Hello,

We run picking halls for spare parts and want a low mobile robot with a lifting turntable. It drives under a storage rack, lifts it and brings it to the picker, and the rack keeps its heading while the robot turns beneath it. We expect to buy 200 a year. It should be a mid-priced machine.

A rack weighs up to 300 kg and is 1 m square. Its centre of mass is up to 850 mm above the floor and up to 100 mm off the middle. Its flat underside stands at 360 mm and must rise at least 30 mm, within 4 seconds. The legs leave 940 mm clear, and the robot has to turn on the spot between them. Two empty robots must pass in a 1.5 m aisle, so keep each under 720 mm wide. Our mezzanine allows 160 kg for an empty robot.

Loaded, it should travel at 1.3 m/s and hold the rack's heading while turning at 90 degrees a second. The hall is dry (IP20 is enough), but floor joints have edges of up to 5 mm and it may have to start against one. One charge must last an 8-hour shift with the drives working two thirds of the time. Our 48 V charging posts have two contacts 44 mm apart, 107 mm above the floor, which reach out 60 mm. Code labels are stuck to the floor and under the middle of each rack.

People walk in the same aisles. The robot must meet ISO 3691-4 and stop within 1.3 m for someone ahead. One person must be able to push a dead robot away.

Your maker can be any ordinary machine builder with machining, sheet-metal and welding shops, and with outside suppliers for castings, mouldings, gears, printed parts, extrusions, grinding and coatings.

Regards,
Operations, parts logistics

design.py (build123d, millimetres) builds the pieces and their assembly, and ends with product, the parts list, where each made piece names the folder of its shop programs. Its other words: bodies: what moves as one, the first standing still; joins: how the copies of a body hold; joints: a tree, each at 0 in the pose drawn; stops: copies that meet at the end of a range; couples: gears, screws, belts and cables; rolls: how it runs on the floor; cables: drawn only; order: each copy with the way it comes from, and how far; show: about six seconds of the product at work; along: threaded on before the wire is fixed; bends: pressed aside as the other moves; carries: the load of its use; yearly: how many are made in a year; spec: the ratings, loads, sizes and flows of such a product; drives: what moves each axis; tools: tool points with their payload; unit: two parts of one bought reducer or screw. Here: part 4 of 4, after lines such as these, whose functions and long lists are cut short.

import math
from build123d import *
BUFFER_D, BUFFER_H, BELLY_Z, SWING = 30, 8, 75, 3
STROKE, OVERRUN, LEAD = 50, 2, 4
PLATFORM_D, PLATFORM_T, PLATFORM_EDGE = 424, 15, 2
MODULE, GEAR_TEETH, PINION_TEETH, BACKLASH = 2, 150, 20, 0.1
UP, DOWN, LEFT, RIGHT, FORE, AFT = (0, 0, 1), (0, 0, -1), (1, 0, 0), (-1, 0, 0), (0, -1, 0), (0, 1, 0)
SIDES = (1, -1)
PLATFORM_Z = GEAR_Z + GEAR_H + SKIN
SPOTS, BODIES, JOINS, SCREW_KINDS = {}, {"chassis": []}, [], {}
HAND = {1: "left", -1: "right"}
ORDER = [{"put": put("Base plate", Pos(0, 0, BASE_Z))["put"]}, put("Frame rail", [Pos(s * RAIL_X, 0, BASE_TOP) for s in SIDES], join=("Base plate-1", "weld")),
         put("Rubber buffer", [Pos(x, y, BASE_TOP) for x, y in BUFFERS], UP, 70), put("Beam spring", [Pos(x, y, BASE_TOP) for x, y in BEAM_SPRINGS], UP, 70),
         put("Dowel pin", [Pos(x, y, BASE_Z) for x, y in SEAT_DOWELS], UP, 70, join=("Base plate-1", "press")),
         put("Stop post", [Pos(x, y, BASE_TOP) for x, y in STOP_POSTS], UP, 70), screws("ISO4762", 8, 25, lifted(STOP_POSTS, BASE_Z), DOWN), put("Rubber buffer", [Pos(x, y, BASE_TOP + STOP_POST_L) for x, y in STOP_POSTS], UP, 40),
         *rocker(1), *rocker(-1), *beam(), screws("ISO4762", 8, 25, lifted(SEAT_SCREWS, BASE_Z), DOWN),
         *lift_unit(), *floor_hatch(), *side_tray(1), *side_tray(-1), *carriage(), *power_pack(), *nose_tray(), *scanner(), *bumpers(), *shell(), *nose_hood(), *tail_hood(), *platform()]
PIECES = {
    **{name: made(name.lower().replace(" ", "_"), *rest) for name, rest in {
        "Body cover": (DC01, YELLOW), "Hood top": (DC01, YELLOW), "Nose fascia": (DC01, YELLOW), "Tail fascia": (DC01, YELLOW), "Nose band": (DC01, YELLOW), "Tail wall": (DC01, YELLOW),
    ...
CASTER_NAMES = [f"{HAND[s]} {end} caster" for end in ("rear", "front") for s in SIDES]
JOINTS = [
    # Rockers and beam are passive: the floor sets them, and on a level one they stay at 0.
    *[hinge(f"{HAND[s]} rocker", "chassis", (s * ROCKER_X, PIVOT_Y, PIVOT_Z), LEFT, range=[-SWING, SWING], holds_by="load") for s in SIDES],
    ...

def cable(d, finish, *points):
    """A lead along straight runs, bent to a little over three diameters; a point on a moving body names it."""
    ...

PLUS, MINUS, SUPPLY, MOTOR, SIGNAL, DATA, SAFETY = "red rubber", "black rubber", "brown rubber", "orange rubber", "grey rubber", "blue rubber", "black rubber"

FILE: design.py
# PLUS and MINUS are single cores: 7 mm is 10 mm2, 4 mm is 2.5 mm2 (dock: 4 mm2). Every other lead is sheathed and holds its own return
# Clips hold each moving lead where its slack ends. The fixed runs are tied under the harness guards, to the battery tray's wall and to the nose tray; ties and plugs are not drawn
# 48 V battery rail, fused in the pack: battery > fuse box. Charge branch, 30 A fuse: dock > charge diode > fuse box; the diode keeps the bare contacts dead.
# 48 V drive rail, 63 A fuse: fuse box > contactor 1 > contactor 2 > drive fuse block. A resistor across contactor 2, which closes 0.3 s later, precharges the drives.
# From the fuse block a pair of cores with a slow fuse of 20 A goes to each servo drive (10 A rated, 30 A peak) and to the brake chopper. The lift runs only while the wheels stand.
# 48 V logic branch, 5 A fuse: fuse box > main switch > converter.
# 24 V rail, 6 A: converter > logic fuse block, which has a fused pair (0.75 mm2; 0.5 for 1 A) for each of: safety controller (3 A; with scanner, contactor coils and brakes), computer (2 A),
# IO board (2 A; with lamps), network switch (1 A; it feeds both cameras by Power over Ethernet), and the logic of the left and of the right pair of drives (1 A each).
# Left tray: lift drive (inner) and left wheel drive. Right tray: turn drive (inner) and right wheel drive.
# Each motor has an encoder lead and a power lead for three phases, earth and brake: 4 x 1.5 + 2 x 0.5 mm2 (turn motor: 4 x 0.75 + 2 x 0.5).
# CAN: computer > four drives > IO board, and computer > battery. Ethernet: network switch > computer, scanner, both cameras, service socket. Coaxial: computer > antenna.
# Safety controller: inputs from both stop buttons (2 NC each), both safety edges, the scanner's field outputs, both wheels' encoders, the reset button, the brake release and the contactors' mirror contacts.
# Its outputs hold both contactors, both safe-torque-off inputs of every drive, the wheel drives' quick-stop inputs, and every supply of the brakes: without them all four spring brakes close.
# A stop button or an edge drops them at once. So does a speed over 1.35 m/s forward, or over 0.15 m/s in reverse, from which the robot stops in 15 mm of the edge's 27.
# The scanner's field, 1.3 m deep, opens the quick-stop lines, with no computer between; the chopper takes what the motors feed back. The outputs drop at standstill,
# or as soon as a wheel lags 0.1 s behind the ramp of 1.5 m/s2: 1.2 m from 1.35 m/s at the worst.
# Brake release: a safe output > the key switch's NO contact, held by hand > release module > both wheel brakes. That output is live only with the main switch on, both stop buttons
# and edges clear, the contactors open and the robot at rest, and drops above 0.3 m/s. The key's NC contact orders a quick stop. With a flat pack, 48 V is fed in at the dock contacts.
# IO board: inputs from both lift limits, the turntable's index and the start button; outputs to the lamps, the underglow and the speaker.
CABLES = [
    # Power
    cable(7, PLUS, (180, 240, 251), (234, 240, 251), (234, 176, 251), (234, 176, 227)),  # battery plus to fuse box
    cable(7, MINUS, (180, 254, 251), (246, 254, 251), (246, 176, 251), (246, 176, 227)),  # battery minus to fuse box
    cable(7, PLUS, (246, 153, 227), (246, 153, 256), (199, 153, 256), (199, 153, 233)),  # fuse box to contactor 1
    cable(7, PLUS, (195, 173, 229), (154, 173, 229)),  # contactor 1 to contactor 2
    cable(7, PLUS, (150, 149, 229), (150, 100, 229), (234, 100, 211), (234, 71, 211)),  # contactor 2 to drive fuse block
    cable(7, MINUS, (258, 150, 227), (258, 150, 251), (258, 56, 251), (258, 56, 227)),  # fuse box minus to drive fuse block
    cable(3, PLUS, (178, 104, 195), (178, 104, 217), (150, 104, 217), (150, 104, 255), (150, 173, 255), (150, 173, 233)),  # precharge resistor, ahead of contactor 2
    cable(3, PLUS, (166, 104, 195), (166, 104, 211), (126, 104, 211), (126, 104, 179), (126, 153, 179), (126, 153, 229), (146, 153, 229)),  # precharge resistor, behind contactor 2
    cable(4, SUPPLY, (238, -162, 143), (220, -162, 143), (220, -162, 115), (268, -162, 115), (268, -208, 115), (268, -208, 185), (268, 122, 185), (234, 122, 185), (234, 122, 245), (234, 150, 245), (234, 150, 227)),  # main switch to fuse box
    cable(4, SUPPLY, (238, -174, 143), (220, -174, 143), (220, -202, 143), (220, -202, 173), (220, -238, 173), (-174, -238, 173), (-174, -266, 173), (-155, -266, 173)),  # main switch to converter
    cable(4, PLUS, (238, 44, 227), (238, 44, 255), (210, 44, 255), (210, 90, 255), (182, 90, 255), (182, 90, 227), (182, 71, 227)),  # left wheel drive, plus
    cable(4, MINUS, (248, 44, 227), (248, 44, 255), (248, 104, 255), (194, 104, 255), (194, 104, 227), (194, 71, 227)),  # left wheel drive, minus
    cable(4, PLUS, (238, 24, 227), (238, 24, 255), (238, 98, 255), (156, 98, 255), (156, 98, 227), (156, 71, 227)),  # lift drive, plus
    cable(4, MINUS, (248, 24, 227), (248, 24, 255), (218, 24, 255), (218, 24, 211), (218, 92, 211), (156, 92, 211), (156, 71, 211)),  # lift drive, minus
    cable(4, PLUS, (230, 10, 227), (230, 10, 247), (230, 74, 247), (130, 74, 247), (130, 210, 247), (130, 210, 211), (-144, 210, 211), (-144, 71, 211)),  # turn drive, plus
    cable(4, MINUS, (256, 10, 227), (256, 10, 259), (224, 10, 259), (224, 10, 231), (224, 74, 231), (224, 74, 183), (224, 210, 183), (-156, 210, 183), (-156, 106, 183), (-156, 106, 211), (-156, 71, 211)),  # turn drive, minus
    cable(4, PLUS, (238, -10, 227), (238, -10, 245), (268, -10, 245), (268, -10, 195), (268, 136, 195), (176, 136, 195), (176, 210, 195), (-182, 210, 195), (-182, 71, 195)),  # right wheel drive, plus
    cable(4, MINUS, (248, -10, 227), (248, -10, 245), (248, -38, 245), (218, -38, 245), (218, -38, 189), (218, 140, 189), (176, 140, 189), (176, 210, 189), (-156, 210, 189), (-156, 118, 189), (-194, 118, 189), (-194, 118, 227), (-194, 71, 227)),  # right wheel drive, minus
    cable(4, PLUS, (234, -56, 227), (234, -56, 245), (206, -56, 245), (206, -56, 185), (206, -108, 185), (178, -108, 185), (178, -256, 185), (178, -256, 157), (155, -256, 157)),  # brake chopper, plus
    cable(4, MINUS, (252, -56, 227), (252, -56, 245), (252, -84, 245), (252, -84, 185), (224, -84, 185), (224, -272, 185), (224, -272, 157), (155, -272, 157)),  # brake chopper, minus
    cable(4, PLUS, (-22, 348, 107), (-22, 206, 107), (-22, 206, 179), (-128, 206, 179), (-128, 176, 179), (-128, 176, 233), (-198, 176, 233), (-198, 176, 213)),  # dock plus to charge diode
    cable(4, PLUS, (-198, 150, 213), (-198, 150, 233), (-198, 206, 233), (-198, 206, 205), (152, 206, 205), (152, 206, 249), (152, 176, 249), (254, 176, 249), (254, 176, 227)),  # charge diode to fuse box
    cable(4, MINUS, (22, 348, 107), (22, 206, 107), (22, 206, 179), (226, 206, 179), (226, 206, 151), (262, 206, 151), (262, 206, 245), (262, 176, 245), (262, 176, 227)),  # dock minus to fuse box
    cable(5, SUPPLY, (-13, -266, 205), (46, -266, 205), (46, -222, 205), (27, -222, 205)),  # 24 V, converter to logic fuse block
    cable(5, SUPPLY, (-27, -222, 205), (-124, -222, 205), (-124, -136, 205), (-176, -136, 205), (-176, -136, 259), (-230, -136, 259), (-230, -71, 259)),  # 24 V to the computer, 2 A
    cable(5, SUPPLY, (-27, -226, 189), (-46, -226, 189), (-46, -226, 145), (-164, -226, 145), (-164, -226, 181), (-164, -276, 181), (-164, -276, 227), (-248, -276, 227), (-248, -190, 227)),  # 24 V to the safety controller, 3 A
    cable(4, SUPPLY, (-27, -222, 173), (-42, -222, 173), (-42, -178, 173), (-42, -178, 145), (-42, -206, 145), (-210, -206, 145), (-210, -206, 211), (-210, -190, 211)),  # 24 V to the network switch and cameras, 1 A
    cable(4, SUPPLY, (-27, -222, 157), (-52, -222, 157), (-52, -128, 157), (-116, -128, 157), (-116, -98, 157), (-116, -98, 227), (-144, -98, 227), (-144, -71, 227)),  # 24 V to the right drives' logic, 1 A
    cable(4, SUPPLY, (27, -222, 189), (42, -222, 189), (42, -222, 155), (142, -222, 155), (142, -222, 183), (142, -92, 183), (142, -92, 211), (142, -71, 211)),  # 24 V to the left drives' logic, 1 A
    cable(5, SUPPLY, (27, -222, 173), (46, -222, 173), (46, -170, 173), (132, -170, 173), (132, -170, 219), (174, -170, 219), (174, -133, 219), (174, -133, 193)),  # 24 V to the IO board, 2 A
    # Motors
    cable(10, MOTOR, (159, -116, 148, "left rocker"), (122, -116, 148, "left rocker"), (122, -116, 243), (188, -116, 243), (188, -71, 243)),  # left wheel motor and brake
    cable(4, SIGNAL, (159, -88, 148, "left rocker"), (122, -88, 148, "left rocker"), (122, -88, 195), (188, -88, 195), (188, -71, 195)),  # left wheel encoder
    cable(10, MOTOR, (-159, -116, 148, "right rocker"), (-122, -116, 148, "right rocker"), (-122, -116, 243), (-188, -116, 243), (-188, -71, 243)),  # right wheel motor and brake
    cable(4, SIGNAL, (-159, -88, 148, "right rocker"), (-122, -88, 148, "right rocker"), (-122, -88, 195), (-188, -88, 195), (-188, -71, 195)),  # right wheel encoder
    cable(10, MOTOR, (11, -202, 211), (150, -202, 211), (150, -71, 211)),  # lift motor and brake
    cable(4, SIGNAL, (11, -202, 239), (150, -202, 227), (150, -71, 227)),  # lift encoder
    cable(8, MOTOR, (-11, 133, 170, "lift"), (-35, 133, 170, "lift"), (-108, 122, 195), (-150, 122, 195), (-150, 71, 195)),  # turn motor and brake
    cable(4, SIGNAL, (-11, 133, 142, "lift"), (-26, 133, 142, "lift"), (-90, 100, 165), (-122, 100, 165), (-122, 100, 243), (-150, 100, 243), (-150, 71, 243)),  # turn encoder
    # Stop circuit and brakes
    cable(4, SAFETY, (-150, 71, 227), (-150, 210, 227), (122, 210, 227), (122, 140, 227), (150, 140, 227), (150, 140, 195), (150, 71, 195)),  # torque enable and brake supply, turn drive to lift drive
    cable(4, SAFETY, (-188, 71, 227), (-188, 90, 227), (-156, 90, 227), (-156, 71, 227)),  # torque enable and brake supply, right wheel drive to turn drive
    cable(4, SAFETY, (150, -71, 243), (150, -90, 243), (182, -90, 243), (182, -90, 211), (182, -71, 211)),  # torque enable and brake supply, lift drive to left wheel drive
    cable(4, SAFETY, (-232, -136, 227), (-232, -104, 227), (-194, -104, 227), (-194, -71, 227)),  # torque enable and brake supply, safety controller to right wheel drive
    cable(3, SUPPLY, (-236, 136, 195), (-236, 104, 195), (-194, 104, 195), (-194, 71, 195)),  # release of the right wheel's brake
    cable(3, SUPPLY, (-236, 190, 227), (-236, 210, 227), (-236, 210, 203), (154, 210, 203), (154, 210, 255), (154, 104, 255), (188, 104, 255), (188, 104, 227), (188, 71, 227)),  # release of the left wheel's brake
    cable(4, SAFETY, (196, -71, 211), (196, -86, 211), (196, -86, 253), (138, -86, 253), (138, -130, 253), (138, -130, 185), (138, -240, 185), (-150, -240, 185), (-150, -204, 185), (-206, -204, 185), (-206, -204, 243), (-236, -204, 243), (-236, -190, 243)),  # left wheel's speed and direction to safety controller
    cable(4, SAFETY, (-182, -71, 211), (-182, -92, 211), (-182, -92, 183), (-272, -92, 183), (-272, -92, 243), (-272, -122, 243), (-232, -122, 243), (-232, -136, 243)),  # right wheel's speed and direction to safety controller
    cable(3, SAFETY, (-248, -190, 243), (-248, -210, 243), (-272, -210, 243), (-272, -210, 179), (-154, -210, 179), (-154, -240, 179), (142, -240, 179), (142, -240, 215), (142, -208, 215), (142, -208, 195), (142, -116, 195), (196, -116, 195), (196, -71, 195)),  # quick stop, safety controller to left wheel drive
    cable(3, SAFETY, (-244, -136, 243), (-244, -126, 243), (-244, -126, 203), (-216, -126, 203), (-216, -104, 203), (-182, -104, 203), (-182, -104, 227), (-182, -71, 227)),  # quick stop, safety controller to right wheel drive
    cable(3, SAFETY, (-2, -325, 155), (-2, -290, 155), (-160, -290, 155), (-160, -256, 155), (-160, -256, 195), (-264, -256, 195), (-264, -190, 195)),  # scanner, 24 V and field outputs
    cable(4, SAFETY, (-4, -318, 241), (-4, -244, 241), (-232, -244, 241), (-232, -244, 211), (-232, -190, 211)),  # front stop button
    cable(4, SAFETY, (-193.1, 240, 241), (-184, 230.6, 241), (-184, 190, 241), (-272, 190, 241), (-272, 190, 183), (-272, -116, 183), (-240, -116, 183), (-240, -116, 211), (-240, -136, 211)),  # rear stop button
    cable(3, SAFETY, (237.7, 246.7, 233), (224, 234.8, 233), (224, 206, 233), (224, 206, 199), (-158, 206, 199), (-158, 206, 175), (-260, 206, 175), (-260, 206, 195), (-260, 190, 195)),  # both contacts of the brake release switch
    cable(3, SAFETY, (-248, 136, 195), (-248, 74, 195), (-272, 74, 195), (-272, -76, 195), (-248, -76, 195), (-248, -136, 195)),  # safe supply of the brake release from the safety controller, and the key's NC contact back to it
    cable(4, SAFETY, (212, 163, 225), (212, 163, 243), (272, 163, 243), (272, 163, 191), (272, -206, 191), (168, -206, 191), (168, -206, 145), (168, -240, 145), (-256, -240, 145), (-256, -240, 195), (-256, -190, 195)),  # coil and mirror contact of contactor 1
    cable(4, SAFETY, (138, 163, 225), (138, 163, 249), (138, 206, 249), (138, 206, 221), (-150, 206, 221), (-150, 74, 221), (-272, 74, 221), (-272, 74, 259), (-272, -76, 259), (-240, -76, 259), (-240, -136, 259)),  # coil and mirror contact of contactor 2
    cable(3, SAFETY, (14, -396.7, 72), (14, -336, 72), (-58, -336, 72), (-58, -336, 151), (-58, -290, 151), (-160, -290, 151), (-160, -252, 151), (-160, -252, 195), (-248, -252, 195), (-248, -190, 195)),  # front safety edge
    cable(3, SAFETY, (-14, 396.7, 72), (-14, 346, 72), (-14, 346, 133), (-118, 346, 133), (-118, 200, 133), (-118, 200, 185), (-142, 200, 185), (-142, 82, 185), (-272, 82, 185), (-272, 82, 211), (-272, -76, 211), (-248, -76, 211), (-248, -136, 211)),  # rear safety edge
    cable(3, SAFETY, (109.3, -335.4, 211), (106, -326, 211), (106, -296, 211), (106, -296, 145), (-168, -296, 145), (-168, -248, 145), (-168, -248, 195), (-240, -248, 195), (-240, -190, 195)),  # reset button
    # Signals
    cable(4, SIGNAL, (94, -94, 254, "lift"), (94, -94, 172, "lift"), (94, -32, 198), (8, -32, 198), (8, -60, 198), (8, -60, 131), (44, -60, 131), (44, -193, 131), (124, -193, 131), (124, -193, 199), (156, -193, 199), (156, -193, 227), (201, -193, 227), (201, -193, 193)),  # turntable index
    cable(3, SIGNAL, (-88, 25, 174), (-88, 10, 174), (-88, 10, 121), (-48, 10, 121), (-48, -132, 121), (40, -132, 121), (40, -202, 121), (40, -202, 145), (40, -228, 145), (167, -228, 145), (167, -228, 223), (167, -193, 223), (167, -193, 193)),  # lower limit
    cable(3, SIGNAL, (-88, 25, 238), (-88, 4, 238), (-88, 4, 125), (-52, 4, 125), (-52, -132, 125), (36, -132, 125), (36, -200, 125), (36, -200, 151), (36, -220, 151), (184, -220, 151), (184, -220, 219), (184, -193, 219), (184, -193, 193)),  # upper limit
    cable(4, SIGNAL, (188, -71, 227), (188, -102, 227), (216, -102, 227), (216, -133, 227), (168, -133, 227), (168, -133, 193)),  # CAN, left wheel drive to IO board
    cable(5, SIGNAL, (-150, 71, 211), (-150, 209, 211), (-150, 209, 251), (144, 209, 251), (144, 96, 251), (144, 96, 211), (144, 71, 211)),  # CAN, turn drive to lift drive
    cable(5, SIGNAL, (-194, -71, 211), (-194, -94, 211), (-156, -94, 211), (-156, -71, 211)),  # CAN and logic supply, between right wheel drive and turn drive
    cable(5, SIGNAL, (156, 71, 195), (156, 94, 195), (194, 94, 195), (194, 71, 195)),  # CAN and logic supply, between lift drive and left wheel drive
    cable(5, SIGNAL, (-230, -71, 195), (-230, -94, 195), (-194, -94, 195), (-194, -71, 195)),  # CAN, computer to right wheel drive
    cable(4, SIGNAL, (-240, -71, 227), (-240, -136, 227)),  # status, safety controller to computer
    cable(4, DATA, (-230, -71, 211), (-230, -102, 211), (-194, -102, 211), (-194, -136, 211)),  # Ethernet, computer to network switch
    cable(4, DATA, (4, -325, 155), (4, -240, 155), (-194, -240, 155), (-194, -240, 195), (-194, -190, 195)),  # scanner, Ethernet
    cable(4, DATA, (0, 19, 226, "lift"), (0, 100, 226, "lift"), (62, 100, 240), (62, 32, 198), (10, 32, 198), (-52, 32, 191), (-52, -136, 191), (-52, -136, 163), (-128, -136, 163), (-128, -136, 195), (-176, -136, 195), (-176, -204, 195), (-204, -204, 195), (-204, -190, 195)),  # upward camera, Power over Ethernet
    cable(4, DATA, (-19, 0, 163), (-46, 0, 163), (-46, 0, 191), (-46, -240, 191), (-46, -240, 227), (-194, -240, 227), (-194, -190, 227)),  # downward camera, Power over Ethernet
    cable(4, DATA, (236, -219, 143), (174, -219, 143), (174, -290, 143), (174, -290, 171), (-158, -290, 171), (-158, -290, 211), (-158, -234, 211), (-194, -234, 211), (-194, -190, 211)),  # service socket
    cable(3, SIGNAL, (180, 270, 241), (196, 270, 241), (196, 270, 199), (196, 210, 199), (-184, 210, 199), (-184, 130, 199), (-230, 130, 199), (-230, 130, 227), (-230, 71, 227)),  # CAN to the battery
    cable(3, DATA, (221.5, 286, 233), (214, 278, 233), (214, 180, 233), (134, 180, 233), (134, 180, 185), (134, 206, 185), (-150, 206, 185), (-150, 94, 185), (-230, 94, 185), (-230, 94, 211), (-230, 71, 211)),  # antenna
    cable(3, SIGNAL, (-14, -396.7, 51), (-14, -371, 51), (-14, -371, 77), (-14, -336, 77), (58, -336, 77), (58, -336, 183), (58, -290, 183), (158, -290, 183), (158, -104, 183), (190, -104, 183), (190, -104, 235), (216, -104, 235), (216, -133, 235), (216, -133, 193)),  # front underglow
    cable(3, SIGNAL, (14, 396.7, 51), (14, 371, 51), (14, 371, 75), (14, 346, 75), (14, 346, 133), (124, 346, 133), (124, 200, 133), (124, 200, 199), (174, 200, 199), (174, 134, 199), (216, 134, 199), (216, -32, 199), (216, -32, 223), (264, -32, 223), (264, -133, 223), (231, -133, 223), (231, -133, 193)),  # rear underglow
    cable(3, SIGNAL, (218.1, -286.4, 244), (208, -272, 244), (208, -194, 244), (208, -194, 199), (208, -160, 199), (162, -160, 199), (162, -160, 223), (186, -160, 223), (186, -133, 223), (186, -133, 193)),  # left lamp
    cable(3, SIGNAL, (-150.4, -332.7, 244), (-140, -318, 244), (-140, -290, 244), (-140, -290, 179), (160, -290, 179), (160, -212, 179), (201, -212, 179), (201, -212, 225), (201, -133, 225), (201, -133, 193)),  # right lamp
    cable(3, SIGNAL, (-109.3, -335.4, 211), (-106, -326, 211), (-106, -290, 211), (-106, -290, 187), (158, -290, 187), (158, -228, 187), (158, -228, 223), (217, -228, 223), (217, -193, 223), (217, -193, 193)),  # start button
    cable(4, SIGNAL, (-150, -186, 193), (-150, -206, 193), (-150, -206, 165), (-150, -240, 165), (232, -240, 165), (232, -240, 225), (232, -193, 225), (232, -193, 193)),  # speaker
]

product = {
    "name": "Warehouse mobile robot with lifting turntable",
    "yearly": 200,
    "pieces": PIECES,
    "bodies": BODIES,
    "joins": JOINS,
    "joints": JOINTS,
    "stops": [stop for k, s in enumerate(SIDES, 1) for stop in ({"joint": f"{HAND[s]} rocker", "at": SWING, "between": [f"Rocker bar-{k}", f"Rubber buffer-{k}"]},
                                                                {"joint": "beam", "at": s * SWING, "between": ["Beam bar-1", "Base plate-1"]},
                                                                {"joint": f"{HAND[s]} rocker", "at": -SWING, "between": [f"Rear caster pad-{k}", f"Rubber buffer-{k + 2}"]})]
             + [{"joint": "lift", "at": -OVERRUN, "between": ["Lift plate-1", "Guide post-1"]}, {"joint": "lift", "at": STROKE + OVERRUN, "between": ["Lead nut-1", "Stop washer-1"]}],
    "bends": [[f"Beam spring-{k}", "Beam bar-1"] for k in (1, 2)],
    "couples": [*[{"follows": f"lift screw {k}", "drive": "lift", "ratio": -360 / LEAD, "between": [f"Lead screw-{k}", f"Lead nut-{k}"], "unit": True} for k in range(1, 5)],
                {"follows": "lift motor", "drive": "lift screw 2", "between": ["Motor pulley-1", "Screw pulley-2"], "belt": "Timing belt-1"},
                {"follows": "idler", "drive": "lift motor", "between": ["Idler roller-1", "Motor pulley-1"], "belt": "Timing belt-1", "crossed": True},
                {"follows": "pinion", "drive": "turntable", "ratio": -GEAR_TEETH / PINION_TEETH, "between": ["Pinion-1", "Ring gear-1"]}],
    # The controller keeps ramps and bends to 0.5 m/s2. With a full load 850 high the nose goes light at 1.95 m/s2 and the inner wheel at 2.4 (0.7 and 1.3 if it is 100 off centre);
    # beyond that the heels' buffers pass the load to the rear casters, and the beam's springs to the outer front caster.
    "drives": [*[{"joint": f"{HAND[s]} wheel", "by": [f"{HAND[s].title()} drive gearmotor-1", f"Drive output flange-{k}"], "rated": 18, "peak": 54, "speed": 1125, "brake": True} for k, s in enumerate(SIDES, 1)],
               # the gearmotor turns the screws through the belt; its force is given at the lift plate
               {"joint": "lift", "by": ["Lift gearmotor-1", "Lift gearmotor shaft-1"], "rated": 6000, "peak": 9000, "speed": 16, "brake": True},
               {"joint": "turntable", "by": ["Turn gearmotor-1", "Turn gearmotor shaft-1"], "rated": 80, "peak": 200, "speed": 120, "brake": True}],
    "tools": [{"on": "Platform-1", "at": [0, 0, PLATFORM_Z + PLATFORM_T], "payload_kg": 300}],
    "rolls": {"along": FORE, "wheels": [["left wheel", "Tyre-1"], ["right wheel", "Tyre-2"], *[[name, f"Caster wheels-{k}"] for k, name in enumerate(CASTER_NAMES, 1)]]},
    "cables": CABLES,
    "order": ORDER,
    "carries": [{"on": [f"Bar facing-{k}" for k in range(1, 9)], "newtons": 2950}],
    "show": [{"light": True, "seconds": 0.2}, {"move": {"roll": 500}, "seconds": 1.4}, {"move": {"lift": STROKE}, "seconds": 3.2}, {"move": {"turntable": 180, "roll": 0}, "seconds": 2}],
    # Mean draw: 86 W of electronics, and 87 W of drives at two thirds duty. 8 hours take 92 % of 50.4 V x 30 Ah; driving loaded without a pause, it lasts about 6.
    "spec": {"size": [640, 850, None], "grams": 145000, "volts": 48, "watts": 173, "ip": 20, "run_hours": 8},
}
